Subject: Pavement delivery robot for our pilot fleet

Hello,

We deliver groceries and hot meals in three towns and want a small four-wheeled robot that carries single orders along the pavement. Our own vehicle workshop will build 50 a year.

It must carry 10 kg in at least 28 litres, at 6 km/h, for 6 hours on a charge. Because it carries food, we wash the cargo space daily and can't have water near the electrics. It works in rain and road splash.

Our routes have ramps of up to 10 degrees. It must climb these loaded, and stand on them with the power off. Kerbs are dropped to 20 mm, and it should take those wet or dry. It must turn round within 3.5 m.

For the van and the store room it may be at most 950 mm long, 600 wide and 700 high. On the road, drivers should see some part of it at 800 mm or higher, and that part must survive being pushed about by passers-by. Two people lift it, so keep it under 40 kg empty.

The cargo space opens by itself for the right customer. When it shuts, it must not press on a finger with more than 100 N anywhere. Locked, it should resist a tug of 200 N. With a flat battery we still need to get the order out. One person must be able to push a dead robot away, and anyone nearby must be able to stop a live one.

Cost matters, but this isn't a throwaway: think of a middle-priced working machine. Expensive tooling can't pay for itself at our numbers, and two fitters with hand tools do all the assembly.

Regards,
Fleet engineering

## Design

**What the pavement asks**

I allow 36 kg for the robot and 10 kg for the order, so 46 kg or 451 N stands on four wheels. On a 10 degree ramp the slope pulls with 451 × sin 10 = 78 N, and rolling drag adds about 9 N. For kerb knocks I size the axles and arms for 1 kN on one wheel, about nine times its share of the weight.

The kerb decides more than the ramp. A driven wheel that climbs an edge of height h needs a friction coefficient of tan θ, where cos θ = (r − h)/r. With a 97.5 mm radius, 20 mm asks for 0.76, which dry concrete gives and wet concrete doesn't. At 10 mm it is 0.49.

**Two wheels drive, two steer**

Skid steering would save the steering gear. But turning on the spot scrubs all four tyres sideways over a 580 mm wheelbase: 0.8 × 451 × 0.29 = 105 N m. Over a 426 mm track that is 24 N m a side, far more than the ramp needs. So the front wheels steer.

Driving all four would help on wet kerbs. A motor in the front wheel, though, fills the dish where the steering axis sits. The kingpin would move from 19 mm to over 40 mm from the tyre's middle, and each kerb would wrench the steering twice as hard. I drive only the rear pair, which leaves the wet kerb open until the fleet answers.

**A motor in each rear wheel**

Each rear wheel needs 87 × 0.0975 / 2 = 4.2 N m on the ramp. A geared motor would do it, but a dead robot would then have to turn its gears backwards. I use bought gearless hub motors, 5 N m continuous and 12 N m peak, with 165 rpm for 6 km/h. Climbing a 20 mm edge, even with two thirds of the weight behind, takes 150 N × 59 mm = 8.9 N m.

A spring-applied brake of 8 N m sits inboard of each motor. It holds the ramp without power, and a latching hand lever frees it.

The fixed axle is 17 mm with a 9 mm bore for the motor lead. Its block grips it 60 mm from the tyre's middle, so 1 kN gives 60 N m on 444 mm³, or 135 MPa. Quenched and tempered 42CrMo4 takes that easily. The flat for the clamp ends about 6 mm inside the block, so the loaded section stays whole.

**Front wheels on leading arms**

The rear wheels are rigid, so the front pair must follow uneven ground. An arm that swings about a fore-and-aft pin, sloping 35 degrees, would push the tyre 12 × tan 35 = 8 mm sideways on each bump. Instead each front corner leads on a swing arm whose 14 mm pin lies across the robot. Track and camber then stay constant. The arm is 140 mm long and moves 5 degrees each way, which is 24 mm at the wheel.

The 12 N/mm spring acts 93 mm from the pivot, so the wheel feels 12 × (93/140)² = 5.3 N/mm.

A 25 mm aluminium bar carries the kingpin. At its socket 1 kN acts on a 109 mm lever: 109 N m on 1,526 mm³ is 71 MPa, against about 276 MPa yield.

A steering servo rides on each swing arm, so bumps don't steer the wheel. Turning a standing wheel takes 113 N × 0.8 × 40 mm = 3.6 N m even if the tyre stands on its far shoulder. The 5.1 N m servo still gives about 4.4 N m at the worse end of its lock.

**A low frame round a lift-out tub**

The frame is welded from 40 mm high 6061 box section with 3 mm walls, which needs only a saw and a drilling jig. Laser-cut 2 mm sheet makes the floor, a deck and, once bent, two hoops. The battery lies flat beneath the floor, between skids that reach 5 mm below its tray.

A fixed cargo bay would have to be washed inside the robot. A loose HDPE tub of 32 litres hangs in the deck by its flange and goes to the sink. It is rotomoulded, since that tool sees no pressure and costs little. The lid's hollow seal presses on the flange. Gutters under the lid's seam drain through hoses into the wheel arches.

**A skin for fifty a year**

The flanks curve inward both above and below mid-height, so a one-piece formed sheet would lock onto its tool. Nose and flanks are therefore one rotomoulded PA6 shell, routed open. Its 3 mm wall varies by 0.6 mm, so visible pieces are set in a jig from the outside face and bedded in adhesive.

Lid, tail panel and belly hatch are shallow enough to vacuum form in ASA. Mudguards, liners, fairings and ribs are printed in PA12, which needs no tool.

**A lid that only weight and a spring shut**

The lid swings 80 degrees on two goosenecks at the tail. A 200 N actuator that both pushed and pulled would add at least 6.4 N m to the closing moment, which I estimate at 5 N m. At the tail seam, 70 mm from the hinge, that makes over 160 N. Mine only pushes, which leaves about 70 N there.

A servo turns a claw over a pin at the lid's front edge. The pin stands straight above the claw's pivot, so a tug doesn't turn it open. With a flat battery, a key in the tail pulls the claw by cable. The lid lies flush and its seam is too narrow for a finger, so a printed handle is bonded on top, over the front rib. It leaves 20 mm for the fingers, and 5 N m over 480 mm ask them for about 10 N.

**Masts that fold twice**

A fixed mast would break the 700 mm limit. Two 14 mm rods lie along the flanks and rise to 888 mm, each turned by a self-locking worm motor. A close-wound spring at the root folds from 0.6 N m, little more than 1 N at the tip, and springs back.

**Power, leads and stopping**

Six hours at 80 W take 480 Wh, which a 20 Ah pack would give only when new and warm. I allow a fifth for age and 15% of the rest for cold, so the 24 V pack has 30 Ah, or 720 Wh. Its 42 cells of 5 Ah lie in two layers of about 215 × 155 × 45 mm in all, inside a case of 250 × 170 × 70 mm.

Two 40 mm stop buttons in series drop a contactor that cuts all drives but the latch, and the brakes close. One stands proud of the tail, where nobody in front can reach it. The other therefore stands on the nose's slope, about 575 mm up, on a raised collar that sheds the rain. Two cameras 257 mm apart and four radars watch the way.

Leads run beside the tub, held at the hoops by rubber combs. The front arms pass through open slots in the arch liners, so splash gets into the body. Most of the electrics are therefore sealed one by one. Rubber gaiters round arm and steering link must close the slots, and covers the openings that the belly has round the rear brakes.

**Building and reaching it**

The fitters build wheel units and front corners on the bench. Floor and rear hoop go on the frame first, since the hoop holds the nuts that clamp the rear axles. Then come the rear wheels with their driver and fuses, front hoop, front corners, control board, computer, latch, deck, tub and lid frame. The finished shell is then lowered over the chassis. Tail, lid skin, masts, chin and rear pan follow, and the battery comes last, from below. Four screws open its hatch.

**Check against the brief**

- Payload and volume: met, 10 kg and 32 litres.
- Speed: met, 6 km/h.
- Six hours: 720 Wh × 0.8 × 0.85 / 80 W = 6.1 h with an old pack in the cold. The 80 W and both shares are my allowance, which cell data and a winter run must bear out. To be tested.
- Ramp: climbing is met, 4.2 of 5 N m; the brakes hold 8 N m a wheel against 3.8. But they act on the rear pair alone. Nose down, with half the weight behind, that takes a grip of over 78 / 225 = 0.35, so standing in the wet is to be tested.
- Kerbs: 20 mm dry is to be tested. The kingpin bearings are too small for knocks: the whole 1 kN thrusts on one 6801, which is rated for about 1 kN static and only about a quarter of that along its axis. Wet is missed, at about 10 mm, so routes must avoid higher wet edges. Can yours, or shall we drive all four, with dearer motors and steering?
- Turning: met. With the inner wheel at 30 degrees the outermost point sweeps a circle of about 3.1 m.
- Size: met, 848 × 529 × 642 mm with the masts down, over stop button, mast caps and the lid's handle.
- Visibility: met, 888 mm. Surviving pushes is to be tested.
- Mass: 36 kg by estimate, to be weighed. Lifting is missed: there are no handles to carry it by, and the lid's must not serve as one. Nose and tail need grips on the frame, lest it be dropped, and their way out through chin and rear pan has to be worked out.
- Finger force: about 70 N by estimate, to be tested. The actuator has little to spare over the lid's moment, so snow on the lid may stop it; that load must be worked out and the actuator matched to it.
- Opening for the right customer: card reader, latch and actuator are in the model, wired through computer and control board. The software that lets the right card free the latch isn't shown; it must be written and tested.
- 200 N tug: to be tested.
- Washing: met, the tub lifts out. Keeping water from the electrics: missed, through the arm slots and round the rear brakes. Rain and splash are to be tested.
- Flat battery: met. The key frees the lid, and one hand lifts it by its handle with about 10 N and holds it open.
- Stopping: met, with a button on the nose and one at the tail in the same circuit.
- Pushing a dead robot: to be tested. The levers free the brakes, but the 300:1 steering tends to stay where it stopped. With the nose lifted by the grip that it still needs, at about 451 / 2 = 225 N, one person can still wheel it off.
- Cost: not costed; moulds, motors and machined parts need quotes before release.
- Assembly by two fitters: hand tools do for the screws, but bearings and clinch nuts must be pressed in. Who does that has to be settled.

The belly clears the ground by 65 mm, but the brake levers beside the rear wheels clear it by only 46 mm, and the shields at the front wheels' inner faces by 22 mm.

Four points are still open, and the model that follows has none of them yet; all hold up its release:

1. Place the grips; try lifting and wheeling.
2. Shape the gaiters and brake covers for full travel.
3. Settle wet kerbs with the fleet.
4. Relieve the kingpin bearings with a thrust washer, or enlarge them.

design.py (build123d, millimetres) builds the pieces and their assembly, and ends with product, the parts list, where each made piece names the folder of its shop programs. Its other words: bodies: what moves as one, the first standing still; joins: how the copies of a body hold; joints: a tree, each at 0 in the pose drawn; stops: copies that meet at the end of a range; loops: pins that close a linkage; rolls: how it runs on the floor; springs: their two ends; cables: drawn only; order: each copy with the way it comes from, and how far; show: about six seconds of the product at work; along: threaded on before the wire is fixed; carries: the load of its use; yearly: how many are made in a year; spec: the ratings, loads, sizes and flows of such a product; drives: what moves each axis; tools: tool points with their payload. Part 1 of 5:

FILE: design.py
"""6R, a pavement delivery robot. X points forward, Y left, Z up. A piece that has a side is drawn for the left."""
import functools
import math
from collections import namedtuple

from build123d import *


SIDES = (1, -1)  # left, right
FORE, AFT, OUT, IN, UP, DOWN = (1, 0, 0), (-1, 0, 0), (0, 1, 0), (0, -1, 0), (0, 0, 1), (0, 0, -1)
STANDING, HANGING = (Align.CENTER, Align.CENTER, Align.MIN), (Align.CENTER, Align.CENTER, Align.MAX)
PITCH = {3: 0.5, 4: 0.7, 5: 0.8, 6: 1, 10: 1.5}
CLEARANCE = {3: 3.4, 4: 4.5, 5: 5.5, 6: 6.6}
PRESS, LEAD_IN = 0.02, 0.4  # how much a bearing's seat is smaller than its ring; chamfer of a reamed hole
EDGE_BREAK = 0.3  # chamfer of a cut edge that a hand meets
COUNTERSINK = 2.24  # diameters across the head of ISO 10642
CLINCH_HOLE, CLINCH_BODY = {3: 4.2, 4: 5.4, 5: 6.4, 6: 8.7}, {3: (6.3, 1.5), 4: (7.9, 2), 5: (8.7, 2), 6: (11, 4)}
STANDOFF_HOLE, INSERT_HOLE, RIVET_NUT_HOLE, RIVET_NUT_HEAD = 4.2, 4, 7, (10, 1)  # M3 standoff, M3 insert, M5 rivet nut
TAPPING_PILOT, TAPPING_CLEARANCE, BOSS = 2.7, 4, 9  # for 3.5 mm screws in plastic

# ---- Axles
FRONT_X, REAR_X, AXLE_Z = 290, -290, 97.5
FRONT_Y, REAR_Y = 167, 213  # middles of the tyres

# ---- Body: full superelliptic sections that shrink from the shoulder toward nose and tail
NOSE_X, SHOULDER_X, TAIL_X = 419, 195, -420
HALF_W, TOP_Z, MID_Z, BELLY_Z = 245, 613, 342, 68
FULLNESS = 2.85
NOSE_POWERS, TAIL_POWERS = (1.7, 3.6), (6.6, 3.15)
TAIL_SECTIONS = (0.1, 0.22, 0.35, 0.48, 0.6, 0.71, 0.8, 0.87, 0.925, 0.962, 0.985)  # shares of the full size
WAIST_SECTIONS = (-125, -45, 35, 110, 175, 228)  # x
NOSE_SECTIONS = (0.955, 0.895, 0.81, 0.71, 0.6, 0.48, 0.35, 0.22, 0.1)
WALL, THIN_WALL = 3, 2.5
SEAM, BOND = 0.6, 0.2  # gap between covers; glue line
LAP, LAP_T = 7, 2  # flange that lies behind an opening
BEHIND = WALL + BOND
# The shell's inside is not tooled, and its wall varies by 0.6. What shows in it is set in a jig from the outside face and the routed edge,
# and its flange lies in a bed of polyurethane adhesive; sills and feet find their place on the chassis by slots
BED = 1.2
BEDDED, BUTTED = WALL + BED, WALL + 0.12  # the edge of a thin wall is rubbed down until it butts on the shell

# ---- Covers and their openings
LID_FRONT_X, LID_Y, LID_CORNER, LID_SEAM_Z, LID_GAP = 161, 182, 55, 502, 1.5
PATCH_X, PATCH_L, PATCH_W, PATCH_CORNER, PATCH_GAP = -11, 106, 82, 12, 1
PULL_FOOT, PULL_BAR, PULL_ROOM, PULL_H = (20, 100), 12, (80, 20), 29  # the lid's handle, and the room for fingers under it
TAIL_EDGE = ((-331, LID_SEAM_Z), (-352, 459), (-365, 403), (-368, 336), (-364, 269), (-350, 217), (-340, 192))  # x, z
TAIL_BOTTOM_Z = 160
SILL_Z, CHIN_Z, CHIN_Y = 117, 100, 118
FLANK_NOSE = ((105, SILL_Z), (132, 112), (151, CHIN_Z))  # x, z
HATCH_REAR_X, HATCH_Y, HATCH_T = -156, 186, 2.6
HATCH_NOSE = ((102, HATCH_Y), (132, 181), (153, 163), (162, 136), (165, 95))  # x, y
HATCH_MOUTH_X = 135  # the battery's way in
SMILE = ((0, 142), (50, 144), (80, 152), (100, 165), (120, 181), (150, 199), (166, 204))  # y, z: lower edge of the nose
ARCH_X, ARCH_Z, ARCH_R, ARCH_Y, ARCH_DEPTH, LINER_SPLIT_Y = 290, 102, 125, 150, 100, 90
ARM_SLOT_X, ARM_SLOT_Z = (222, 324), 120
BLISTER_AT, BLISTER = (210, 120, 85), (43, 56)  # room for the mudguard's tail at full droop and lock
BAND_TIP_X, BAND_Z, BAND_H = 105, 406, 49
EYE_Y, EYE_Z, EYE_R, EYE_GLASS_R, EYE_BORE_R, EYE_FLOOR_X, EYE_GLASS_T = 128.5, 408, 49.5, 47.5, 40, 365, 1.5
LENS_RING_R, LENS_HOOD_R, LENS_R, LENS_RING_H = 30.5, 26, 15, 13
LAMP_X, LAMP_Z, LAMP_H, LAMP_CORNER, LAMP_RIB_PITCH = -336, 339, 107, 20, 4
DOME_X, DOME_R, DOME_H, DOME_HOLE, DOME_STEPS = 262, 24, 14, 34, 5
LAMP_BOARD_D, LAMP_SEAT_BORE, LAMP_SEAT_DEPTH = 33, 28, 14
POCKET_Z, POCKET_W, POCKET_H, POCKET_BACK_X, KEY_Y, SOCKET_Y, TAIL_RADAR_Y, LOCK_Y = 270, 164, 56, -392, 55, 17, -17, -52
KEY_D, LOCK_L, RELEASE_R, SHEATH_Y, SHEATH_D = 19, 16, 10, -76, 5  # key switch and the lock that frees the lid
STOP_Y, STOP_Z, STOP_SEAT_X, STOP_D, STOP_HEAD, STOP_RISE, STOP_TRAVEL, STOP_WELL_D, STOP_RING_D = 85, 420, -390, 22, (40, 19), 39, 5, 44, 64
FRONT_STOP_X, FRONT_STOP_SEAT, FRONT_STOP_HOLE = 360, 2, 34  # the seat: above the nose's surface

# ---- Wheels; u runs outward from the tyre's middle
TYRE_R, TYRE_HALF, RIM_R = AXLE_Z, 28, 76.5
TREAD_SHOULDER, SIDEWALL_R = (92.5, 21), 82.5  # r, u
GROOVES, GROOVE_W = ((0, 95), (10.5, 93.8), (20.5, 90.4)), 2.5  # u, r of the root
RING_R, CAP_R, RING_T, CAP_FLOOR_U, CAP_TOP_U = 70, 63.5, 3, 22.5, 31
HOOK_R, HOOK_HOLE = 42, 14  # snap hooks of the front caps
RIM_WALL, FRONT_RIM_U, FRONT_HUB_R = 4.5, -26, 22
WELL_R, WELL_HALF, TYRE_STRETCH = 74.5, 12, 1.2
FAIRING_R, FAIRING_IN_Y, FAIRING_OUT_Y, FAIRING_ROUND = 132, 178, 252, (38, 28)
FAIRING_EDGE = ((-407, 194), (-397, 174), (-368, 130), (-307, 91), (-219, 71), (-150, 69))  # x, z
GUARD_R, GUARD_HALF, GUARD_SIDE_R, GUARD_LIP_R = 111, 37, 84, 69.5
GUARD_FRONT = ((45, 53), (64, 41.5), (85, 36.5), (112, 42))  # x, z from the hub
GUARD_REAR = ((-69.3, 5), (-78, -12), (-95, -23), (-116, -28))
GUARD_SCREW_X, GUARD_SCREW_Z = 8, 77

# ---- Masts
MAST_X, MAST_Z, MAST_HOLE = 261, 339, 28
ROOT_R, ROOT_Y, ROOT_T = 26, 242.5, 15
ROD_Y, ROD_D, ROD_WALL = 257, 14, 1
ROOT_NECK = ((-12, 250.2, 21.5, 6.9), (-24, 253.4, 14.5, 7), (-37, 256.4, 8.6, 7), (-45, ROD_Y, 7.4, 7), (-54, ROD_Y, 7, 7))  # x, y, half height, half width
WHIP_D, WHIP_WIRE, WHIP_L, WHIP_SOCKET, WHIP_FREE = 11.6, 2.5, 100, 16, 60  # close-wound spring under a rubber sleeve, which lets a knocked mast fold
ROD_STRAIGHT, ROD_BEND, ROD_BEND_R, ROD_END = 283, 6.5, 750, 27
TIP_L, MAST_CAP_R, MAST_CAP_H, MAST_CAP_PITCH = 40, 18, 7, 3
ROOT_WEB_Y, ROOT_BORE, MAST_SHAFT_D, MAST_FLATS = 250.5, 23.6, 12, 8.5
CAP_O_RING, CAP_SPIGOT_L, CAP_GROOVE_D = (20, 2), 5.5, 20.3
CAP_LEAD_IN, CAP_LEAD_IN_ANGLE, CAP_LEAD_IN_ROUND = 1.6, 20, 0.3  # the root's mouth, to ISO 3601-2: wider than the O-ring, with both edges rounded
MAST_NOSE_Y, MAST_TUBE_Y, MAST_PLATE_Y, MAST_POST = 242, 210, 194, (-4, 23)

# ---- Chassis
FRAME_Z, FRAME_H, TUBE_WALL, SHEET, PLATE = 117, 40, 3, 2, 3
FLOOR_Z = FRAME_Z + FRAME_H
FLOOR_TOP = FLOOR_Z + SHEET
RAIL_Y, RAIL_W, SPINE_T, FRONT_BEAM_W, REAR_BEAM_W, FLOOR_Y = 112.5, 25, 8, 30, 50, 150
HANG_Z, ACCESS_HOLE = FRAME_Z - RIVET_NUT_HEAD[1], 11  # what hangs under the frame bears on the rivet nuts; screws inside a tube go in through the far wall
BEAM_SLEEVE = (7, 10)  # carries the axle clamp's screws through the rear beam
FRONT_BEAM_X, NOSE_SCREW_X = 145, 258
REAR_HOOP_X, FRONT_HOOP_X, HOOP_Y, HOOP_FLANGE = -260, 120, 160, 23  # the faces toward the tub
FLOOR_XS = (-318, 150)
DECK_Z, DECK_Y, DECK_REAR_X, DECK_FRONT_X = 530, 174, -305, 144
DECK_TOP = DECK_Z + SHEET
TUB_X, TUB_L, TUB_W, TUB_CORNER, TUB_EDGE = (REAR_HOOP_X + FRONT_HOOP_X) / 2, 356, 276, 35, 8  # 32 litres
TUB_FLANGE, TUB_ROOT, TUB_DRAFT, TUB_FLOOR_Z = 14, 2, 1.5, FLOOR_TOP + 4  # it hangs by its flange, so its moulded height sets nothing
FLUTE_R, FLUTE_DEPTH, FLUTE_Z, GRIP_DEPTH, GRIP_Z = 16, 4, 340, 9, 490
SEAL_SQUEEZE, LID_SEAL_D, LID_SEAL_INSET = 0.3, 10, -7  # the lid's hollow seal pushes back with 18 N in all, which its own weight nearly gives
FOOT_XS, FOOT_Y, FOOT_W = (-40, 40), 169, 24  # where the shell stands on the floor
SILL_XS, SILL_SCREW_Y, SILL_ENDS, SILL_LIP_Y, SILL_DEPTH = (-200, -80, 108), 166, (-225, 150), 172.5, 14
GUTTER_EDGES, GUTTER_DEPTH, GUTTER_END_X, GUTTER_L = (9, -10), 12, 128, 378  # within and beyond the lid's outline
HOSE_D, DRAINS, REAR_OUTFALL, FRONT_OUTFALL = 9, ((-212, 190), (138, 195)), (-212, 190, 196), (215, 185, 199)
TAIL_RIB_Y, RIB_TOP_X, RIB_FOOT_X = 120, -294, -336
SHELF_Z, SHELF_Y, SHELF_END_X = 288, 80, 315
BATTERY, TRAY_Z, TRAY_SCREW_X, PAD_T = (250, 170, 70), 83, 90, 3
SKID_Z, SKID_XS = 78, (122, 133)

KINGPIN_Y, KINGPIN_D, BALL_R, BALL_FLAT, BALL_NOSE_R = 148, 10, 30, 21, 14.5
ARM_D, ARM_SLOPE, SOCKET_FACE, SOCKET_DEPTH, SOCKET_SPOT_FACE = 25, 35, 110, 27, 50  # the face: from the middle of the ball
# Each wheel leads on a swing arm whose pivot lies across the robot, level with the axle: track and camber stay as they are, and the tyre does not scrub
SWING_X, SWING_Z, PIVOT_D, BUMP, DROOP, LOCK = 150, 100, 14, 5, 5, 30
SWING_R, SWING_HUB_X, SWING_KNEE_X, SWING_BEAM_YS, SWING_FILLET = 14, 166, 176, (26, 46), 4
HEAD_T, HEAD_Y, HEAD_ZS, SEAT_END_X, SEAT_T = 36, 67, (147, 177), 345, 6
FLANGE_T, END_PLAY, LUG_T = 1, 0.2, 8  # of a bush; beside it
SWING_HUB_Y, LUG_Y = SPINE_T / 2 + END_PLAY + FLANGE_T, HEAD_Y + FLANGE_T + END_PLAY
DAMPER_FOOT, DAMPER_TOP, DAMPER_PIN_D, DAMPER_D, DAMPER_EYE_W = (235, 139), (178, 235), 10, 20, 10  # x, z
DAMPER_Y = SWING_BEAM_YS[0] - END_PLAY - DAMPER_EYE_W / 2
SPRING_D, SPRING_WIRE, SPRING_COILS, SPRING_FITTED, SPRING_FREE = 30, 3, 3.5, 40, 49  # 12 N/mm, 5.3 at the wheel; 108 N as drawn, with the rated load
SERVO, SERVO_Y, SERVO_Z, SERVO_FACE_X, SERVO_SCREWS = (42, 84), 46, 223, -30, ((59, 79), 14)  # the screws: behind the face, and aside
HORN_T, HORN_PCD, CRANK_R, LEVER_T, LINK_SLOPE, LINK_STANDOFF = 4, 22, 38, 5, 38, 7
LEVER_X, LEVER_Y, LEVER_W, LINK_ROD_L = -56, 122, 20, 90
KNUCKLE_Y, KNUCKLE_W, KNUCKLE_T, KNUCKLE_WALL, KNUCKLE_ZS = 139.5, 32, 30, 6, (-42, 46)
KNUCKLE_HOLES = [(x, z) for x in (-11, 11) for z in (-36, 40)]
SHIELD_R, SHIELD_HOLE_R, SHIELD_HOLE_Z, STAY_W = 75, 33, 2.5, 36
SPACER_T, WASHER_T, WHEEL_CLIP = 3, 1, (37, 1.5, 1.6)  # DIN 472 35 x 1.5: groove, thickness, width of the groove
HUB_U = KNUCKLE_Y + KNUCKLE_T + SPACER_T - FRONT_Y  # where the wheel bearing begins

# ---- Hub motors
MOTOR_BORE_R, MOTOR_JOINT_U, MOTOR_WALL_U, MOTOR_BOSS_U, MOTOR_BOSS_R, SEAT_RELIEF_R = 69, -23, 19, 9, 20, 13
COVER_SCREW_R, COVER_U, COVER_SPIGOT_U, SLEEVE_U, SLEEVE_D, SLEEVE_FLATS = 72.7, -26, -16, -43, 38, 35
O_RING_U, O_RING_D, O_RING_GROOVE = -21, 135, 2.65
STATOR_R, STATOR_U, STATOR_STACK, SLOTS, POLES = 63, -12, 22, 27, 30
AIR_GAP, MAGNET_T = 0.5, 2  # the rest of the rotor ring's wall is back iron
AXLE_D, AXLE_BORE, AXLE_FLAT, AXLE_COLLAR, STATOR_SEAT_D, STATOR_SEAT_U, LEAD_HOLE_U, LEAD_HOLE_D = 17, 9, 6.5, 22, 18, -2, -18.3, 8
MOTOR_LEAD_D, FLAT_RUN_OUT = 6.5, 4
LEAD_SLOPE, LEAD_SPOT_D, LEAD_SPOT_AT, LEAD_SLEEVE_AT, LEAD_SLEEVE_L = 45, 10, 10.5, 4, 12  # spot face and sleeve: along the hole, from the axle's middle
BRAKE_D, BRAKE_U, BRAKE_T, BRAKE_SCREWS = 94, -60, 27, (29, 10)
BRAKE_O_RING_U, RELEASE_U, RELEASE_L, RELEASE_SWING = -57, -46, 82, 10
BLOCK_L, BLOCK_W, BLOCK_H, CAP_T, CLAMP_X, CLAMP_YS = 80, 45, 25, 15, 16, (116, 135)
SADDLE_L, SADDLE_H, SADDLE_W = 20, 3, REAR_BEAM_W + 0.4
BLOCK_Y = REAR_Y + BRAKE_U - BLOCK_W
BEARINGS = {"3202": (15, 21.5, 35, 15.9), "6002": (15, 20.4, 32, 9), "6003": (17, 22.8, 35, 10), "6801": (12, 14.9, 21, 5)}  # bore, inner ring, outside, width

# ---- Lid works
HINGE_X, HINGE_Z, HINGE_Y, HINGE_T, HINGE_PIN_D, LID_OPEN = -380, 435, 60, 5, 8, 80
NECK_R, NECK_W, NECK_END = 88, 16, 62
NECK_BOLTS = ((-333, 550), (-305, 556))  # x, z
CHEEK_Y, CHEEK_R = HINGE_Y + HINGE_T / 2 + 1.3, 12
STRUT_Y, STRUT_SCREW_Y, STRUT_HEAD_Z, STRUT_HEAD_W, STRUT_FOOT_W = 36, 46, 502, 40, 28
TIE_R, TIE_ANGLE, TIE_D = 45, -25, 10
TIE_X, TIE_Z = HINGE_X + TIE_R * math.cos(math.radians(TIE_ANGLE)), HINGE_Z + TIE_R * math.sin(math.radians(TIE_ANGLE))
CLEVIS_X, CLEVIS_Z, CLEVIS_W, CLEVIS_L = -298, 183, 30, 32
ACTUATOR_L, ACTUATOR_STROKE, ROD_EYE_W = math.hypot(TIE_X - CLEVIS_X, TIE_Z - CLEVIS_Z), (-5, 65), 10  # the lid takes 0 to 58
# The actuator only pushes. Weight and spring shut the lid with 5 N m: 9 N at its front edge and 70 N at the tail seam. Unlatched, it lifts by hand
# A hand that presses the open lid shut slips the actuator's clutch, which spares tie rod and struts
LID_SPRING_FOOT, LID_SPRING_Y, LID_SPRING_D, LID_SPRING_WIRE, LID_SPRING_COILS, LID_SPRING_PULL = (-334, 290), -48.5, 17, 2.2, 40, 7  # 1.6 N/mm: 7 N shut, 97 N open
LID_STOP_R, LID_STOP_D, TIE_SPACER_D, ANCHOR_D = 62, 10, 12, 5
PAN_Z, PAN_T, PAN_XS, PAN_Y, PAN_SCREW_YS = DECK_TOP + WALL + LID_SEAL_D * (1 - SEAL_SQUEEZE), 1.5, (-268, 130), 158, (-110, 0, 110)
RIB_XS = (-236, 100)
LATCH_X, LATCH_Z, STRIKER_Z, STRIKER_D, LATCH_OPEN, LATCH_EAR_Y = 152, 508, 552, 6, 40, 17.5
LID_SENSOR_X, CLAW_NOSE, SHEATH_TAB_Z, WIRE_Y = 136, (18, 20), 478, 2.5  # the nose: radius and angle; the release wire runs beside it

# ---- Electrics
BOARD_W, BOARD_H, BOARD_T, BOARD_CORNER, BOARD_Z, STANDOFF_H = 140, 150, 1.6, 3, 396, 8
BOARD_X = FRONT_HOOP_X + STANDOFF_H
BOARD_HOLES = [(y, z) for y in (-52, 52) for z in (-69, 0, 69)]
# Each side's plugs from the top, with the diameters of their leads
PLUGS = {1: {"latch": (2.5, 4), "beacon": (3,), "left mast": (4, 2.5, 2.5), "left lamp": (3,), "computer": (5,), "wheel driver": (4,), "left brake": (4,), "left servo": (5,)},
         -1: {"lid": (4.5,), "right lamp": (3,), "right mast": (4, 2.5, 2.5), "stop": (4, 4), "contactor": (3,), "supply": (6.5,), "right brake": (4,), "right servo": (5,)}}
PLUG_PITCH, LEAD_PITCH, LEAD_X = 17, 5.5, BOARD_X + BOARD_T + 2.5
LANE_X, LANE_Y, COMB_Y, COMB_T, COMB_H = 156, 155, 167, 10, 13  # the leads run inside the shell's feet, and round the hoops in rubber combs
LANE_ZS = [BOARD_Z + (3.5 - k) * PLUG_PITCH for k in range(10)]
BOX_SIZE, BOX_DEPTH, BOX_EARS, BOX_SEAL_W, BOX_SEAL_T = (188, 178), 34, (75, 96), 10, 20
EAR_T, HALL_SWITCH = 3, (6, 6, 10)
# length, width and height; the holes in the ears; where the middle of the base lies
Case = namedtuple("Case", "size holes at")
DRIVER = Case((97, 150, 31), [(x, y) for x in (-35, 35) for y in (-82, 82)], (REAR_HOOP_X - SHEET, 92, 300))
CONTACTOR = Case((40, 40, 44), [(0, -27), (0, 27)], (REAR_HOOP_X - SHEET, -110, 330))
FUSE = Case((48, 50, 26), [(0, -32), (0, 32)], (REAR_HOOP_X - SHEET, -110, 240))
COMPUTER = Case((125, 110, 48), [(x, y) for x in (-45, 45) for y in (-62, 62)], (220, 0, SHELF_Z + SHEET))
CAMERA_BAR_X, CAMERA, CAMERA_POST_Y, CAMERA_SCREW_Z = 340, (30, 20), 25, 10
RADAR, SIDE_RADAR_X, SIDE_RADAR_Y, FRONT_RADAR_X = (24, 30, 8), 165, 236, 409
READER, READER_Z, READER_LEAD = (60, 44, 6), 604, (30, 580)
SPEAKER_X, SPEAKER_Z, SPEAKER_D = 205, 77, 50
ANTENNA, ANTENNA_X, ANTENNA_Z = (50, 50, 10), 204, 602


# ======== Ways of placing and drawing

def facing(origin, way, x_dir=None):
    """A place whose Z points this way."""
    return Plane(origin, x_dir=x_dir, z_dir=way).location


def both(points, way, x_dir=None):
    """Places at these points on the left, and then at their mirror images on the right."""
    return [facing((x, side * y, z), (way[0], side * way[1], way[2]), x_dir) for side in SIDES for x, y, z in points]


def each(points, way):
    return [facing(point, way) for point in points]


def on(frames, *places):
    return [frame * place for frame in frames for place in places]


def way_of(place):
    return tuple(Plane(place).z_dir)


def sunk(places, depth):
    return on(places, Pos(0, 0, -depth))


def backed(places, depth):
    """The places on the far side of a wall this thick, facing away from it."""
    return on(places, Location((0, 0, -depth), (180, 0, 0)))


def polar(radius, angle, centre=(0, 0)):
    return centre[0] + radius * math.cos(math.radians(angle)), centre[1] + radius * math.sin(math.radians(angle))


def about(middle, size):
    return middle - size / 2, middle + size / 2


def side_plane(y):
    """A sketch plane at y whose axes are x and z; it extrudes toward -Y."""
    return Plane.XZ.offset(-y)


def block(xs, ys, zs, mode=Mode.ADD):
    """A box between two values of x, y and z."""
    with Locations((sum(xs) / 2, sum(ys) / 2, sum(zs) / 2)):
        Box(abs(xs[1] - xs[0]), abs(ys[1] - ys[0]), abs(zs[1] - zs[0]), mode=mode)


def pegs(places, d, length, mode=Mode.ADD):
    """Cylinders that run from each place against its Z."""
    with Locations(*places):
        Cylinder(d / 2, length, align=HANGING, mode=mode)


def holes(places, d, depth):
    pegs(places, d, depth, Mode.SUBTRACT)


def slots(places, d):
    """Holes for upright screws, which let a piece shift 1.5 sideways."""
    for place in places:
        with BuildSketch(Plane.XY.offset(place.position.Z)) as slot:
            with Locations((place.position.X, place.position.Y)):
                SlotCenterToCenter(3, d, rotation=90)
        extrude(slot.sketch, amount=WALL + 1, both=True, mode=Mode.SUBTRACT)


# Holes that are drilled: "plain", "reamed", "tapped" or "countersunk" through, a "pocket" that ends in the drill's point, or "blind" tapped with three pitches of core hole under the thread
Bore = namedtuple("Bore", "places d depth kind")


def drill(bores):
    for bore in bores:
        if bore.kind == "countersunk":
            rim, radius = 0.1, COUNTERSINK * bore.d / 2
            holes(sunk(bore.places, -1), 2 * radius, 1 + rim)
            holes(bore.places, CLEARANCE[bore.d], bore.depth)
            with Locations(*sunk(bore.places, rim)):
                Cone(1, radius - rim, radius - rim - 1, align=HANGING, mode=Mode.SUBTRACT)
        else:
            holes(bore.places, bore.d, bore.depth)
        if bore.kind == "reamed":
            with Locations(*bore.places):
                Cone(bore.d / 2 - 1, bore.d / 2 + LEAD_IN, 1 + LEAD_IN, align=HANGING, mode=Mode.SUBTRACT)
        if bore.kind == "pocket":
            with Locations(*backed(bore.places, bore.depth)):
                Cone(bore.d / 2, 0, 0.3 * bore.d, align=STANDING, mode=Mode.SUBTRACT)
        if bore.kind == "blind":
            holes(bore.places, bore.d - PITCH[bore.d], bore.depth + 3 * PITCH[bore.d])


def mirrored_bores(bores):
    return [bore._replace(places=[both([place.position], way_of(place))[1] for place in bore.places]) for bore in bores]


def turned(profile):
    """Revolves an outline of (radius, z) about Z."""
    with BuildSketch(Plane.XZ) as half:
        Polygon(*profile, align=None)
    revolve(half.sketch, Axis.Z)


def ring(inner_d, outer_d, z0, z1, mode=Mode.ADD):
    with BuildSketch(Plane.XY.offset(z0)) as face:
        Circle(outer_d / 2)
        Circle(inner_d / 2, mode=Mode.SUBTRACT)
    extrude(face.sketch, amount=z1 - z0, mode=mode)


def bent_section(path, t, inside=SHEET):
    """The section of a sheet whose middle follows a path, bent to this inside radius."""
    path = [Vector(point) for point in path]
    ways = [(b - a).normalized() for a, b in zip(path, path[1:])]
    corners = []
    for point, before, after in zip(path, [ways[0], *ways], [*ways, ways[-1]]):
        mitre = Vector(0, 0, 1).cross(before + after) * (t / 2 / (1 + before.dot(after)))
        corners.append((point + mitre, point - mitre, before.cross(after).Z))
    with BuildSketch() as section:
        Polygon(*[right for _, right, _ in corners], *[left for left, _, _ in corners[::-1]], align=None)
        for left, right, turn in corners[1:-1]:
            for corner, radius in zip((left, right) if turn > 0 else (right, left), (inside, inside + t)):
                fillet(section.vertices().sort_by_distance(corner)[0], radius)
    return section.sketch


def mirrored(left):
    with BuildPart() as right:
        add(left)
        mirror(about=Plane.XZ, mode=Mode.REPLACE)
    return right.part


# ======== The body's skin

def body_share(x):
    """Size of the body's section at x, as a share of the full size."""
    end, (p, q) = (NOSE_X, NOSE_POWERS) if x > SHOULDER_X else (TAIL_X, TAIL_POWERS)
    return (1 - ((x - SHOULDER_X) / (end - SHOULDER_X)) ** p) ** (1 / q)


def body_point(x, angle, depth=0):
    """The point of the section at x that lies at this angle from +Y, depth under the surface."""
    def on_surface(x, angle):
        c, s = math.cos(math.radians(angle)), math.sin(math.radians(angle))
        r = body_share(x) * (abs(c) ** FULLNESS + abs(s) ** FULLNESS) ** (-1 / FULLNESS)
        return Vector(x, HALF_W * r * c, MID_Z + (TOP_Z - MID_Z if s > 0 else MID_Z - BELLY_Z) * r * s)

    around, along = on_surface(x, angle + 0.01) - on_surface(x, angle - 0.01), on_surface(x + 0.001, angle) - on_surface(x - 0.001, angle)
    return on_surface(x, angle) - around.cross(along).normalized() * depth


@functools.cache
def hull(depth=0, start=-90):
    """The body as one solid, depth under its surface; its sections begin at the angle start."""
    def stations(end, powers, shares):
        return [SHOULDER_X + (end - SHOULDER_X) * (1 - share ** powers[1]) ** (1 / powers[0]) for share in shares]

    xs = [*stations(TAIL_X, TAIL_POWERS, TAIL_SECTIONS), *WAIST_SECTIONS, *stations(NOSE_X, NOSE_POWERS, NOSE_SECTIONS)]
    sections = []
    for x in xs:
        points = [body_point(x, start + 15 * k, depth) for k in range(24)]
        if x in (xs[0], xs[-1]):
            points = [Vector(x - math.copysign(depth, x), p.Y, p.Z) for p in points]
        sections.append(Wire([Edge.make_spline(points, periodic=True, parameters=list(range(25)))]))
    return Solid.make_loft(sections)


def on_body(x, angle, depth=0):
    """A place on the body, or this far under it, facing outward."""
    return facing(body_point(x, angle, depth), body_point(x, angle) - body_point(x, angle, 1))


def keep_layer(outer, inner):
    """Trims the piece in hand to what lies between two depths under the body's surface."""
    add(hull(outer), mode=Mode.INTERSECT)
    add(hull(inner), mode=Mode.SUBTRACT)


def tail_and_belly_outline():
    """Seen from the side: all that lies behind and below the white flanks."""
    with BuildSketch() as outline:
        with BuildLine():
            Spline(*TAIL_EDGE)
            Polyline(TAIL_EDGE[-1], (REAR_X, SILL_Z), FLANK_NOSE[0])
            Spline(*FLANK_NOSE, tangents=((1, 0), (1, -1)))
            Polyline(FLANK_NOSE[-1], (ARCH_X, CHIN_Z), (ARCH_X, 0), (TAIL_X - 20, 0), (TAIL_X - 20, TOP_Z), (TAIL_EDGE[0][0] + 65, TOP_Z), TAIL_EDGE[0])
        make_face()
        with Locations((REAR_X, AXLE_Z)):
            Circle(FAIRING_R + BOND)
    return outline.sketch


def smile_outline(gap=0):
    """Seen from the front: all that lies below the white nose."""
    edge = [(-y, z - gap) for y, z in SMILE[:0:-1]] + [(y, z - gap) for y, z in SMILE]
    with BuildSketch() as outline:
        with BuildLine():
            Spline(*edge)
            Polyline(edge[-1], (edge[-1][0], 0), (edge[0][0], 0), edge[0])
        make_face()
    return outline.sketch


def rounded_outline(centre, length, width, corner, gap=0):
    with BuildSketch() as outline:
        with Locations(centre):
            RectangleRounded(length - 2 * gap, width - 2 * gap, corner - gap)
    return outline.sketch


def lid_outline(gap=0):
    length = LID_FRONT_X - TAIL_X + 2 * LID_CORNER
    return rounded_outline((LID_FRONT_X - length / 2, 0), length, 2 * LID_Y, LID_CORNER, gap)


def patch_outline(gap=0):
    return rounded_outline((PATCH_X, 0), PATCH_L, PATCH_W, PATCH_CORNER, gap)


def lamp_outline(gap=0):
    return rounded_outline((LAMP_X - LAMP_H / 2, LAMP_Z), LAMP_H, LAMP_H, LAMP_CORNER, gap)


def pocket_outline(gap=0):
    return rounded_outline((0, POCKET_Z), POCKET_W, POCKET_H, POCKET_H / 3, gap)


def band_outline(gap=0):
    length = NOSE_X - BAND_TIP_X + BAND_H
    with BuildSketch() as outline:
        with Locations((BAND_TIP_X + length / 2, BAND_Z)):
            SlotOverall(length - 2 * gap, BAND_H - 2 * gap)
    return outline.sketch


EYES = both([(NOSE_X + 5, EYE_Y, EYE_Z)], FORE)


def make_shell():
    """Nose and both flanks in one piece."""
    with BuildPart() as shell:
        add(hull())
        extrude(side_plane(0) * tail_and_belly_outline(), amount=HALF_W + 5, both=True, mode=Mode.SUBTRACT)
        add(hull(WALL), mode=Mode.SUBTRACT)
        extrude(Plane.XY.offset(LID_SEAM_Z - 15) * lid_outline(), amount=TOP_Z, mode=Mode.SUBTRACT)
        extrude(Plane.YZ.offset(ARCH_X - 100) * smile_outline(), amount=NOSE_X, mode=Mode.SUBTRACT)
        with BuildSketch(side_plane(0)):
            add(band_outline())
            add(lamp_outline())
            with Locations((MAST_X, MAST_Z)):
                Circle(MAST_HOLE / 2)
        extrude(amount=HALF_W + 5, both=True, mode=Mode.SUBTRACT)
        holes(both([(ARCH_X, HALF_W, ARCH_Z)], OUT), 2 * ARCH_R, HALF_W - ARCH_Y)
        holes(EYES, 2 * EYE_R, 85)
        holes([Pos(DOME_X, 0, TOP_Z)], DOME_HOLE, 30)
        holes([FRONT_STOP], FRONT_STOP_HOLE, 15)
    return shell.part


def make_lid():
    with BuildPart() as lid:
        extrude(Plane.XY.offset(LID_SEAM_Z + LID_GAP) * lid_outline(LID_GAP), amount=TOP_Z)
        keep_layer(0, WALL)
        extrude(Plane.XY.offset(TOP_Z) * patch_outline(), amount=20, both=True, mode=Mode.SUBTRACT)
    return lid.part


def make_reader_patch():
    with BuildPart() as patch:
        extrude(Plane.XY.offset(READER_Z) * patch_outline(-LAP), amount=20)
        keep_layer(BEHIND, BEHIND + LAP_T)
        with BuildPart():
            extrude(Plane.XY.offset(READER_Z) * patch_outline(PATCH_GAP), amount=20)
            keep_layer(0, BEHIND + 1)
        with Locations((PATCH_X, 0, READER_Z)):
            Box(*READER[:2], 5, align=STANDING)  # pad for the card reader
    return patch.part


def make_lid_pull():
    """A handle over the front rib, which lifts the lid when the key has freed it."""
    x, (width, length), top = RIB_XS[1], PULL_FOOT, TOP_Z + PULL_H
    with BuildPart() as pull:
        with BuildSketch(side_plane(0)):
            Polygon((x - width / 2, TOP_Z - 5), (x + width / 2, TOP_Z - 5), (x + width / 2, TOP_Z + WALL), (x + PULL_BAR / 2, top), (x - PULL_BAR / 2, top),
                    (x - width / 2, TOP_Z + WALL), align=None)
        extrude(amount=length / 2, both=True)
        extrude(Plane.YZ.offset(x) * rounded_outline((0, TOP_Z), length, 2 * PULL_H, 10), amount=width, both=True, mode=Mode.INTERSECT)
        extrude(Plane.YZ.offset(x) * rounded_outline((0, TOP_Z + WALL + PULL_ROOM[1] / 2), *PULL_ROOM, 8), amount=width, both=True, mode=Mode.SUBTRACT)
        add(hull(-BOND), mode=Mode.SUBTRACT)
    return pull.part


def flank_outline():
    """Seen from the side: the flank and the fairing where they meet the tail panel, with their seam."""
    edge = [(x - SEAM, z) for x, z in TAIL_EDGE]
    with BuildSketch() as outline:
        with BuildLine():
            Spline(*edge)
            Polyline(edge[-1], (REAR_X, AXLE_Z), (0, AXLE_Z), (0, TOP_Z), (edge[0][0], TOP_Z), edge[0])
        make_face()
        with Locations((REAR_X, AXLE_Z)):
            Circle(FAIRING_R + SEAM)
    return outline.sketch


STOP = facing((STOP_SEAT_X, STOP_Y, STOP_Z), AFT, OUT)
FRONT_STOP = on_body(FRONT_STOP_X, 90, -FRONT_STOP_SEAT)
KEY_SWITCH, CHARGING_SOCKET, RELEASE_LOCK = (facing((POCKET_BACK_X, y, POCKET_Z), AFT, OUT) for y in (KEY_Y, SOCKET_Y, LOCK_Y))
RELEASE_WIRE = (POCKET_BACK_X + LOCK_L + 3.2, POCKET_Z + RELEASE_R * math.cos(math.radians(45)))  # x, z: behind the lever, hooked into its eye


def make_tail_panel():
    with BuildPart() as tail:
        block((TAIL_X - 5, REAR_X), (-HALF_W, HALF_W), (TAIL_BOTTOM_Z, LID_SEAM_Z))
        for side in SIDES:
            extrude(side_plane(side * (FAIRING_IN_Y - SEAM)) * flank_outline(), amount=HALF_W, dir=(0, side, 0), mode=Mode.SUBTRACT)
        keep_layer(0, WALL)
        extrude(Plane.YZ.offset(POCKET_BACK_X) * pocket_outline(), amount=-60, mode=Mode.SUBTRACT)
        holes(sunk([STOP], -STOP_RISE), STOP_WELL_D + 2 * (LAP_T + BOND), STOP_RISE)
    return tail.part


def make_service_pocket():
    back = Plane.YZ.offset(POCKET_BACK_X + THIN_WALL)
    with BuildPart() as pocket:
        extrude(back * pocket_outline(BOND), amount=-60)
        add(hull(), mode=Mode.INTERSECT)
        with BuildPart():
            extrude(back * pocket_outline(-LAP), amount=-60)
            keep_layer(BEHIND, BEHIND + LAP_T)
        extrude(Plane.YZ.offset(POCKET_BACK_X) * pocket_outline(THIN_WALL), amount=-60, mode=Mode.SUBTRACT)
        holes([KEY_SWITCH, RELEASE_LOCK], KEY_D + 0.3, THIN_WALL)
        holes([CHARGING_SOCKET], 16.3, THIN_WALL)
        x, z = RELEASE_WIRE  # the stop of the release cable's sheath
        block((POCKET_BACK_X + THIN_WALL, x + 5), about(SHEATH_Y, 8), about(z, 10))
        holes([facing((x, SHEATH_Y - 4, z), IN)], SHEATH_D + 0.2, 5)
        holes([facing((x, SHEATH_Y - 4, z), IN)], 2.2, 8)
    return pocket.part


def make_stop_collar():
    """The yellow ground of the stop button, whose head stands proud of the tail."""
    top, step = sunk([STOP], -STOP_RISE), STOP_TRAVEL + STOP_HEAD[1] + 2
    with BuildPart() as collar:
        pegs(top, STOP_RING_D, STOP_RISE)
        keep_layer(-BOND - LAP_T, -BOND)
        with BuildPart():
            pegs(top, STOP_WELL_D + 2 * LAP_T, step + LAP_T)
            add(hull(-1), mode=Mode.INTERSECT)
        pegs(sunk(top, step), STOP_D + 14, STOP_RISE - step + WALL)
        holes(top, STOP_WELL_D, step)
        holes(top, STOP_D + 10, STOP_RISE)
        holes([STOP], STOP_D + 0.3, WALL)
    return collar.part


def make_front_stop_collar():
    """A flat seat on the nose's slope, with a core through the shell for the nut. It stands proud, since a well would hold the rain."""
    with BuildPart() as collar:
        pegs([FRONT_STOP], STOP_RING_D, 12)
        add(hull(-BOND), mode=Mode.SUBTRACT)
        pegs([FRONT_STOP], FRONT_STOP_HOLE - 2 * BOND, 2 * WALL)
        holes([FRONT_STOP], STOP_D + 0.3, 2 * WALL)
    return collar.part


RIB_TOP_SCREWS = both([(RIB_TOP_X, TAIL_RIB_Y, DECK_TOP)], UP)
RIB_FOOT_SCREWS = both([(RIB_FOOT_X, TAIL_RIB_Y, FLOOR_Z)], DOWN)


@functools.cache
def make_left_tail_rib():
    low, high = TAIL_BOTTOM_Z + 4, LID_SEAM_Z - 8
    with BuildPart() as rib:
        block((TAIL_X, REAR_X), (TAIL_RIB_Y - 10, TAIL_RIB_Y + 10), (low, high))
        keep_layer(BEHIND, BEHIND + LAP_T)
        with BuildPart():
            with BuildSketch(side_plane(TAIL_RIB_Y)):
                Polygon((TAIL_X, low + 1), (RIB_FOOT_X - 8, low + 1), (RIB_FOOT_X - 8, FLOOR_TOP), (RIB_FOOT_X, FLOOR_TOP), (RIB_FOOT_X, FLOOR_TOP + 15),
                        (-372, 215), (-392, 280), (-392, 400), (-372, 455), (RIB_TOP_X, DECK_Z - 15), (RIB_TOP_X, DECK_Z), (DECK_REAR_X, DECK_Z),
                        (-350, high - 1), (TAIL_X, high - 1), align=None)
            extrude(amount=2, both=True)
            add(hull(BEHIND + 1), mode=Mode.INTERSECT)
        for screw in (RIB_TOP_SCREWS[0], RIB_FOOT_SCREWS[0]):
            pegs(sunk([screw], SHEET), BOSS + 1, 16)
            holes([screw], TAPPING_PILOT, 15)
    return rib.part


def make_right_tail_rib():
    return mirrored(make_left_tail_rib())


def hatch_outline():
    """The battery hatch seen from below."""
    with BuildSketch() as outline:
        with BuildLine():
            Spline(*HATCH_NOSE, tangents=((1, 0), (0, -1)))
            Polyline(HATCH_NOSE[-1], (HATCH_NOSE[-1][0], 0), (HATCH_REAR_X, 0), (HATCH_REAR_X, HATCH_Y), HATCH_NOSE[0])
        make_face()
        mirror(about=Plane.XZ)
    return outline.sketch


HATCH_HOLES = [on_body(x, -90 + 10 * side, -SEAM - HATCH_T) for x in (HATCH_MOUTH_X + 14, -HATCH_MOUTH_X - 11) for side in SIDES]
HATCH_BORES = [Bore(HATCH_HOLES, 3, HATCH_T + 1, "countersunk")]
CHIN_SCREWS, NOSE_SCREW = both([(FRONT_BEAM_X, 92, HANG_Z - WALL)], DOWN), facing((NOSE_SCREW_X, 0, HANG_Z - WALL), DOWN)
PAN_SCREWS = both([(-180, RAIL_Y, HANG_Z - WALL), (REAR_X, 22, HANG_Z - WALL)], DOWN)


def make_battery_hatch():
    with BuildPart() as hatch:
        extrude(hatch_outline(), amount=SILL_Z, dir=UP)
        keep_layer(-SEAM - HATCH_T, -SEAM)
        drill(HATCH_BORES)
    return hatch.part


def add_belly_bosses(frame_screws, hatch_holes):
    """Wells for the screws that go up into the frame, and bosses for the hatch's inserts."""
    with BuildPart() as bosses:
        pegs(backed(frame_screws, WALL), 16, FRAME_Z - BELLY_Z)
        add(hull(1), mode=Mode.INTERSECT)
    add(bosses.part)
    holes(sunk(frame_screws, -FRAME_Z), 11, FRAME_Z)
    for screw in frame_screws:
        holes([screw], CLEARANCE[4 if screw is NOSE_SCREW else 5], WALL)
    pegs(sunk(hatch_holes, HATCH_T + BOND), BOSS, 12)
    holes(hatch_holes, INSERT_HOLE, HATCH_T + 10)


def arch_room(grow=0):
    """The left front wheel's room: a drum about its axle with a domed inner end, and a blister low at its back."""
    r, depth = ARCH_R + grow, ARCH_DEPTH + grow
    with BuildPart() as room:
        with BuildSketch(Plane.XY.offset(ARCH_Z)):
            with Locations((ARCH_X, ARCH_Y)):
                Ellipse(r, depth)
                Rectangle(2 * r, HALF_W - ARCH_Y, align=(Align.CENTER, Align.MIN))
                with Locations((0, 0.5 - depth)):
                    Rectangle(r, HALF_W, align=(Align.MAX, Align.MIN), mode=Mode.INTERSECT)
        revolve(axis=Axis((ARCH_X, 0, ARCH_Z), OUT))
        with BuildSketch(Plane(BLISTER_AT, x_dir=FORE, z_dir=OUT)):
            Ellipse(BLISTER[0] + grow, BLISTER[1] + grow)
            Rectangle(2 * ARCH_R, ARCH_R, align=(Align.CENTER, Align.MIN), mode=Mode.INTERSECT)
        revolve(axis=Axis(BLISTER_AT, FORE))
    return room.part


def make_chin():
    with BuildPart() as chin:
        extrude(Plane.YZ.offset(ARCH_X - 100) * smile_outline(SEAM), amount=NOSE_X)
        block((0, NOSE_X + 5), (-CHIN_Y, CHIN_Y), (0, MID_Z), Mode.INTERSECT)
        block((HATCH_MOUTH_X, ARCH_X), (-FAIRING_IN_Y, FAIRING_IN_Y), (0, CHIN_Z - SEAM))
        keep_layer(0, WALL)
        add([arch_room(), mirrored(arch_room())], mode=Mode.SUBTRACT)
        add_belly_bosses([*CHIN_SCREWS, NOSE_SCREW], HATCH_HOLES[:2])
        with BuildSketch(Plane.XY.offset(SPEAKER_Z)):  # seat and grille of the speaker
            with Locations((SPEAKER_X, 0)):
                Circle(SPEAKER_D / 2 + 1)
                Circle(SPEAKER_D / 2 - 3, mode=Mode.SUBTRACT)
        extrude(amount=BELLY_Z + 2 - SPEAKER_Z)
        holes([Pos(*polar(r, 60 * k, (SPEAKER_X, 0)), SPEAKER_Z) for r in (7, 15) for k in range(6)], 3.5, 15)
    return chin.part


def make_rear_pan():
    with BuildPart() as pan:
        block((TAIL_X, -HATCH_MOUTH_X), (SEAM - FAIRING_IN_Y, FAIRING_IN_Y - SEAM), (0, TAIL_BOTTOM_Z - SEAM))
        block(about(REAR_X, BRAKE_D + 6), (-HALF_W, HALF_W), (0, MID_Z), Mode.SUBTRACT)
        block((REAR_X - BRAKE_D, REAR_X + BRAKE_D), (30 - BLOCK_Y, BLOCK_Y - 30), (0, TAIL_BOTTOM_Z - SEAM))
        block((REAR_X + FAIRING_R - 5, 0), (-HALF_W, HALF_W), (SILL_Z - SEAM, MID_Z), Mode.SUBTRACT)
        for side in SIDES:  # it passes the brakes' levers here
            block((TAIL_X, REAR_X), (side * (REAR_Y + RELEASE_U - 10), side * HALF_W), (0, MID_Z), Mode.SUBTRACT)
        keep_layer(0, WALL)
        add_belly_bosses(PAN_SCREWS, HATCH_HOLES[2:])
    return pan.part


def arch_wall(y0, y1, depth, low=0):
    with BuildPart() as wall:
        add(arch_room(THIN_WALL))
        add(arch_room(), mode=Mode.SUBTRACT)
        block((0, NOSE_X + 10), (y0, y1), (low, MID_Z), Mode.INTERSECT)
        add(hull(depth), mode=Mode.INTERSECT)
    return wall.part


@functools.cache
def make_left_arch_liner():
    with BuildPart() as liner:
        add(arch_room(THIN_WALL + LAP))  # flange that is bonded behind the arch's edge
        add(arch_room(1), mode=Mode.SUBTRACT)
        block((0, NOSE_X + 10), (ARCH_Y - 10, HALF_W - 6), (SILL_Z, MID_Z), Mode.INTERSECT)
        keep_layer(BEDDED, BEDDED + LAP_T)
        add(arch_wall(LINER_SPLIT_Y, HALF_W - 5, BEDDED + 0.5))  # it stands clear of the chin, which comes off
        add(arch_wall(CHIN_Y + 3, HALF_W - 5, BUTTED, SILL_Z + 2))
        holes([Pos(*FRONT_OUTFALL[:2], MID_Z)], HOSE_D, MID_Z - ARCH_Z)
    return liner.part


def make_right_arch_liner():
    return mirrored(make_left_arch_liner())


@functools.cache
def make_left_inner_liner():
    with BuildPart() as liner:
        add(arch_wall(0, LINER_SPLIT_Y - 2 * SEAM, BEHIND))
        extrude(side_plane(HALF_W) * rounded_outline((sum(ARM_SLOT_X) / 2, ARM_SLOT_Z + 100), ARM_SLOT_X[1] - ARM_SLOT_X[0], 200, 15), amount=HALF_W, mode=Mode.SUBTRACT)
    return liner.part


def make_right_inner_liner():
    return mirrored(make_left_inner_liner())


def fairing_section(inset):
    """Half the fairing's section, as radius and y."""
    r, top, (wide, deep) = FAIRING_R - inset, FAIRING_OUT_Y - inset, FAIRING_ROUND
    with BuildSketch() as section:
        with BuildLine():
            Polyline((BRAKE_D / 4, top), (BRAKE_D / 4, FAIRING_IN_Y + inset), (r, FAIRING_IN_Y + inset), (r, FAIRING_OUT_Y - deep))
            Spline((r, FAIRING_OUT_Y - deep), (FAIRING_R - wide, top - 2), tangents=((0, 1), (-1, 0.06)), tangent_scalars=(1.1, 1.3))
            ThreePointArc((FAIRING_R - wide, top - 2), ((FAIRING_R - wide + BRAKE_D / 4) / 2, top - 0.5), (BRAKE_D / 4, top))
        make_face()
        with Locations((0, FAIRING_IN_Y + inset)):
            Rectangle(BRAKE_D / 4, top - FAIRING_IN_Y - inset, align=Align.MIN)
    return section.sketch


@functools.cache
def make_left_fairing():
    hub = Plane((REAR_X, 0, AXLE_Z), x_dir=DOWN, z_dir=FORE)
    with BuildPart() as fairing:
        revolve(hub * fairing_section(0), Axis((REAR_X, 0, AXLE_Z), OUT))
        with BuildPart():  # flange that is bonded inside the flank
            axle = facing((REAR_X, HALF_W, AXLE_Z), OUT)
            pegs([axle], 2 * (FAIRING_R + LAP), HALF_W - FAIRING_IN_Y - 1)
            block((REAR_X - 45, 0), (0, HALF_W), (SILL_Z + 20, MID_Z), Mode.INTERSECT)
            holes([axle], 2 * FAIRING_R - 2, HALF_W)
            keep_layer(BEDDED, BEDDED + LAP_T)
        revolve(hub * fairing_section(THIN_WALL), Axis((REAR_X, 0, AXLE_Z), OUT), mode=Mode.SUBTRACT)
        with BuildSketch(side_plane(0)):
            with BuildLine():
                Spline(*FAIRING_EDGE)
                Polyline(FAIRING_EDGE[-1], (FAIRING_EDGE[-1][0], -50), (TAIL_X - 20, -50), (TAIL_X - 20, FAIRING_EDGE[0][1]), FAIRING_EDGE[0])
            make_face()
        extrude(amount=FAIRING_OUT_Y + 5, dir=OUT, mode=Mode.SUBTRACT)
        with BuildSketch(side_plane(FAIRING_IN_Y + THIN_WALL)):  # way for the brake
            with Locations((REAR_X, AXLE_Z)):
                Circle(BRAKE_D / 2 + 3)
                Rectangle(BRAKE_D + 6, AXLE_Z, align=(Align.CENTER, Align.MAX))
        extrude(amount=THIN_WALL, mode=Mode.SUBTRACT)
        holes([Pos(*REAR_OUTFALL[:2], MID_Z)], HOSE_D, MID_Z - REAR_OUTFALL[2] + 20)
    return fairing.part


def make_right_fairing():
    return mirrored(make_left_fairing())


def guard_section(inset):
    """The mudguard's section, as radius and u."""
    r, half = GUARD_R - inset, GUARD_HALF - inset
    with BuildSketch() as section:
        with BuildLine():
            Polyline((GUARD_SIDE_R, half), (40 - inset, half), (40 - inset, -half), (GUARD_SIDE_R, -half))
            Spline((GUARD_SIDE_R, -half), (r, 0), (GUARD_SIDE_R, half), tangents=((1, 0), (0, 1), (-1, 0)))
        make_face()
    return section.sketch


GUARD_SCREWS = [(x, GUARD_SCREW_Z) for x in (-GUARD_SCREW_X, GUARD_SCREW_X)]


@functools.cache
def make_left_mudguard():
    """About the hub."""
    with BuildPart() as guard:
        for inset, mode in ((0, Mode.ADD), (THIN_WALL, Mode.SUBTRACT)):
            revolve(Plane((0, 0, 0), x_dir=DOWN, z_dir=AFT) * guard_section(inset), Axis.Y, mode=mode)
        with BuildSketch(side_plane(0)):
            with BuildLine():
                lip = ThreePointArc(GUARD_REAR[0], (0, GUARD_LIP_R), GUARD_FRONT[0])
                Spline(*GUARD_FRONT, tangents=(lip % 1, (1, 0.35)))
                Spline(*GUARD_REAR, tangents=(-(lip % 0), (-1, -0.15)))
                Polyline(GUARD_FRONT[-1], (GUARD_R + 5, 0), (GUARD_R + 5, -GUARD_R - 5), (-GUARD_R - 5, -GUARD_R - 5), GUARD_REAR[-1])
            make_face()
        extrude(amount=GUARD_HALF + 1, both=True, mode=Mode.SUBTRACT)
        holes(each([(x, -GUARD_HALF, z) for x, z in GUARD_SCREWS], IN), CLEARANCE[4], THIN_WALL)
    return guard.part


def make_right_mudguard():
    return mirrored(make_left_mudguard())


def sensor_band(y0, y1):
    """The length of the tinted band between two values of y, with its flange."""
    with BuildPart() as band:
        for gap, layer, eye in ((BOND - 0.05, (0, WALL), EYE_R), (1, (WALL - 1, BEDDED + 1), EYE_R + LAP), (-LAP, (BEDDED, BEDDED + LAP_T), EYE_R + LAP + 1)):
            with BuildPart():
                extrude(side_plane(y1) * band_outline(gap), amount=y1 - y0)
                holes(EYES, 2 * eye, 100)
                keep_layer(*layer)
    return band.part


def make_front_band():
    with BuildPart() as band:
        add(sensor_band(-EYE_Y, EYE_Y))
        with Locations(facing((FRONT_RADAR_X, 0, BAND_Z), FORE, OUT)):
            Box(*RADAR[:2], 6, align=STANDING)  # pad for a radar
    return band.part


@functools.cache
def make_left_band():
    with BuildPart() as band:
        add(sensor_band(EYE_Y, HALF_W + 5))
        with Locations(facing((SIDE_RADAR_X, SIDE_RADAR_Y, BAND_Z), OUT, FORE)):
            Box(*RADAR[:2], 6, align=STANDING)  # pad for a radar
    return band.part


def make_right_band():
    return mirrored(make_left_band())


CAMERA_BAR_SCREWS = both([(CAMERA_BAR_X - PLATE, EYE_Y + y, EYE_Z) for y in (-CAMERA_POST_Y, CAMERA_POST_Y)], AFT)
CAMERA_SCREWS = both([(CAMERA_BAR_X - PLATE, EYE_Y, EYE_Z + z) for z in (-CAMERA_SCREW_Z, CAMERA_SCREW_Z)], AFT)

@functools.cache
def make_left_eye_cup():
    eye, depth = EYES[:1], NOSE_X + 5 - EYE_FLOOR_X
    with BuildPart() as cup:
        pegs(eye, 2 * (EYE_R - BOND), depth + 10)  # bezel
        keep_layer(0, BEDDED + 1)
        with BuildPart():  # flange
            pegs(eye, 2 * (EYE_R + LAP - 1), depth + 25)
            keep_layer(BEDDED, BEDDED + LAP_T)
        with BuildPart():  # well
            pegs(eye, 2 * (EYE_BORE_R + THIN_WALL), depth + WALL)
            add(hull(WALL), mode=Mode.INTERSECT)
        with BuildPart(mode=Mode.SUBTRACT):  # rebate for the glass
            pegs(eye, 2 * EYE_GLASS_R, depth)
            add(hull(EYE_GLASS_T + BOND), mode=Mode.SUBTRACT)
        holes(eye, 2 * EYE_BORE_R, depth)
        holes(eye, 2 * LENS_R + 1, depth + WALL)
        pegs(sunk(CAMERA_BAR_SCREWS[:2], PLATE), BOSS, EYE_FLOOR_X - CAMERA_BAR_X - 1)
        holes(CAMERA_BAR_SCREWS[:2], TAPPING_PILOT, 16)
    return cup.part


def make_right_eye_cup():
    return mirrored(make_left_eye_cup())


@functools.cache
def make_left_eye_glass():
    with BuildPart() as glass:
        pegs(EYES[:1], 2 * (EYE_GLASS_R - BOND), NOSE_X - EYE_FLOOR_X + 10)
        keep_layer(0, EYE_GLASS_T)
    return glass.part


def make_right_eye_glass():
    return mirrored(make_left_eye_glass())


LENS_RING = ((LENS_HOOD_R, 0), (LENS_RING_R, 0), (LENS_RING_R, LENS_RING_H - 1), (LENS_RING_R - 1, LENS_RING_H), (LENS_HOOD_R + 0.5, LENS_RING_H), (LENS_HOOD_R, LENS_RING_H - 0.5))


def make_lens_ring():
    with BuildPart() as lens_ring:
        turned(LENS_RING)
    return lens_ring.part


def make_lens_hood():
    inner, outer = LENS_R + 0.3, LENS_HOOD_R - 0.1
    with BuildPart() as hood:
        turned([(inner, 0), (outer, 0), (outer, LENS_RING_H - 1), (outer - 1.5, LENS_RING_H - 1), (inner + 4, LENS_RING_H - 5), (inner + 3, LENS_RING_H), (inner, LENS_RING_H)])
    return hood.part


LAMP_SEAT = on_body(LAMP_X - 15, 0, LAMP_SEAT_DEPTH)  # where the left tail lamp's board lies
DOME_SEAT = Pos(DOME_X, 0, round(body_point(DOME_X, 90).Z) - LAMP_SEAT_DEPTH)


@functools.cache
def make_left_tail_lamp():
    flank = side_plane(HALF_W)
    with BuildPart() as lamp:
        for gap, layer in ((BOND, (0, BEDDED + 1)), (-LAP, (BEDDED, BEDDED + LAP_T))):
            with BuildPart():
                extrude(flank * lamp_outline(gap), amount=HALF_W - ARCH_Y)
                extrude(flank * tail_and_belly_outline(), amount=HALF_W, mode=Mode.SUBTRACT)
                keep_layer(*layer)
        with BuildPart(mode=Mode.SUBTRACT):  # flutes
            with Locations((LAMP_X - 20, HALF_W - 45, LAMP_Z)):
                with Locations(*[(0, 0, LAMP_RIB_PITCH * k) for k in range(-12, 13)]):
                    Box(50, 50, 1)
            add(hull(0.6), mode=Mode.SUBTRACT)
        with BuildPart():  # seat of the lamp board
            pegs(sunk([LAMP_SEAT], 2 - LAMP_SEAT_DEPTH), LAMP_BOARD_D, LAMP_SEAT_DEPTH - 2)
            holes(sunk([LAMP_SEAT], -LAMP_SEAT_DEPTH), LAMP_SEAT_BORE, LAMP_SEAT_DEPTH)
            add(hull(BEHIND + 0.5), mode=Mode.INTERSECT)
    return lamp.part


def make_right_tail_lamp():
    return mirrored(make_left_tail_lamp())


def make_beacon_dome():
    """A stepped lens on the roof's slope, with a stem through the shell."""
    sphere = (DOME_R ** 2 + DOME_H ** 2) / (2 * DOME_H)

    def height(r):
        return DOME_H - sphere + math.sqrt(sphere ** 2 - r ** 2)

    radii = [DOME_R - (DOME_R - 3) * k / DOME_STEPS for k in range(DOME_STEPS + 1)]
    with BuildPart() as dome:
        with BuildSketch(Plane(on_body(DOME_X, 90) * Rot(90, 0, 0))):
            with BuildLine():
                Polyline((radii[-1], height(radii[-1])), (0, height(radii[-1])), (0, -3), (DOME_R, -3), (DOME_R, 0))
                for outer, inner in zip(radii, radii[1:]):
                    RadiusArc((outer, height(outer)), (inner, height(inner)), -7)
            make_face()
        revolve(axis=Axis(on_body(DOME_X, 90).position, way_of(on_body(DOME_X, 90))))
        add(hull(-BOND), mode=Mode.SUBTRACT)
        with Locations(DOME_SEAT):
            Cylinder(DOME_HOLE / 2 - BOND, LAMP_SEAT_DEPTH + 4.5, align=STANDING)
            Cylinder(LAMP_SEAT_BORE / 2, LAMP_SEAT_DEPTH + 4, align=STANDING, mode=Mode.SUBTRACT)
    return dome.part


SILL_SCREWS = both([(x, SILL_SCREW_Y, DECK_TOP + WALL) for x in SILL_XS], UP)
FOOT_SCREWS = both([(x, FOOT_Y, FLOOR_Z) for x in FOOT_XS], DOWN)


@functools.cache
def make_left_sill():
    """A trough under the lid's seam, which drains into the wheel arches at both ends. The shell is screwed down by its dry inner ledge."""
    floor, top, spigots = DECK_TOP + WALL, DECK_TOP + SILL_DEPTH, [Pos(x, y, DECK_TOP + WALL) for x, y in DRAINS]
    with BuildPart() as sill:
        block((SILL_ENDS[0], GUTTER_END_X - 4), (SILL_LIP_Y, HALF_W), (DECK_TOP + 0.5, DECK_TOP + 18))
        keep_layer(BEDDED, BEDDED + LAP_T)
        with BuildPart():
            block(SILL_ENDS, (SILL_SCREW_Y - 6, HALF_W), (DECK_TOP, floor))
            block(SILL_ENDS, (SILL_LIP_Y, HALF_W), (floor, top))
            block((SILL_ENDS[0] + LAP_T, SILL_ENDS[1] - LAP_T), (SILL_LIP_Y + LAP_T, HALF_W), (floor, top), Mode.SUBTRACT)
            add(hull(BEHIND), mode=Mode.INTERSECT)
        pegs(spigots, HOSE_D - 1.5, 15)
        holes(spigots, HOSE_D - 4, 15)
        slots(SILL_SCREWS[:3], CLEARANCE[4])
    return sill.part


def make_right_sill():
    return mirrored(make_left_sill())
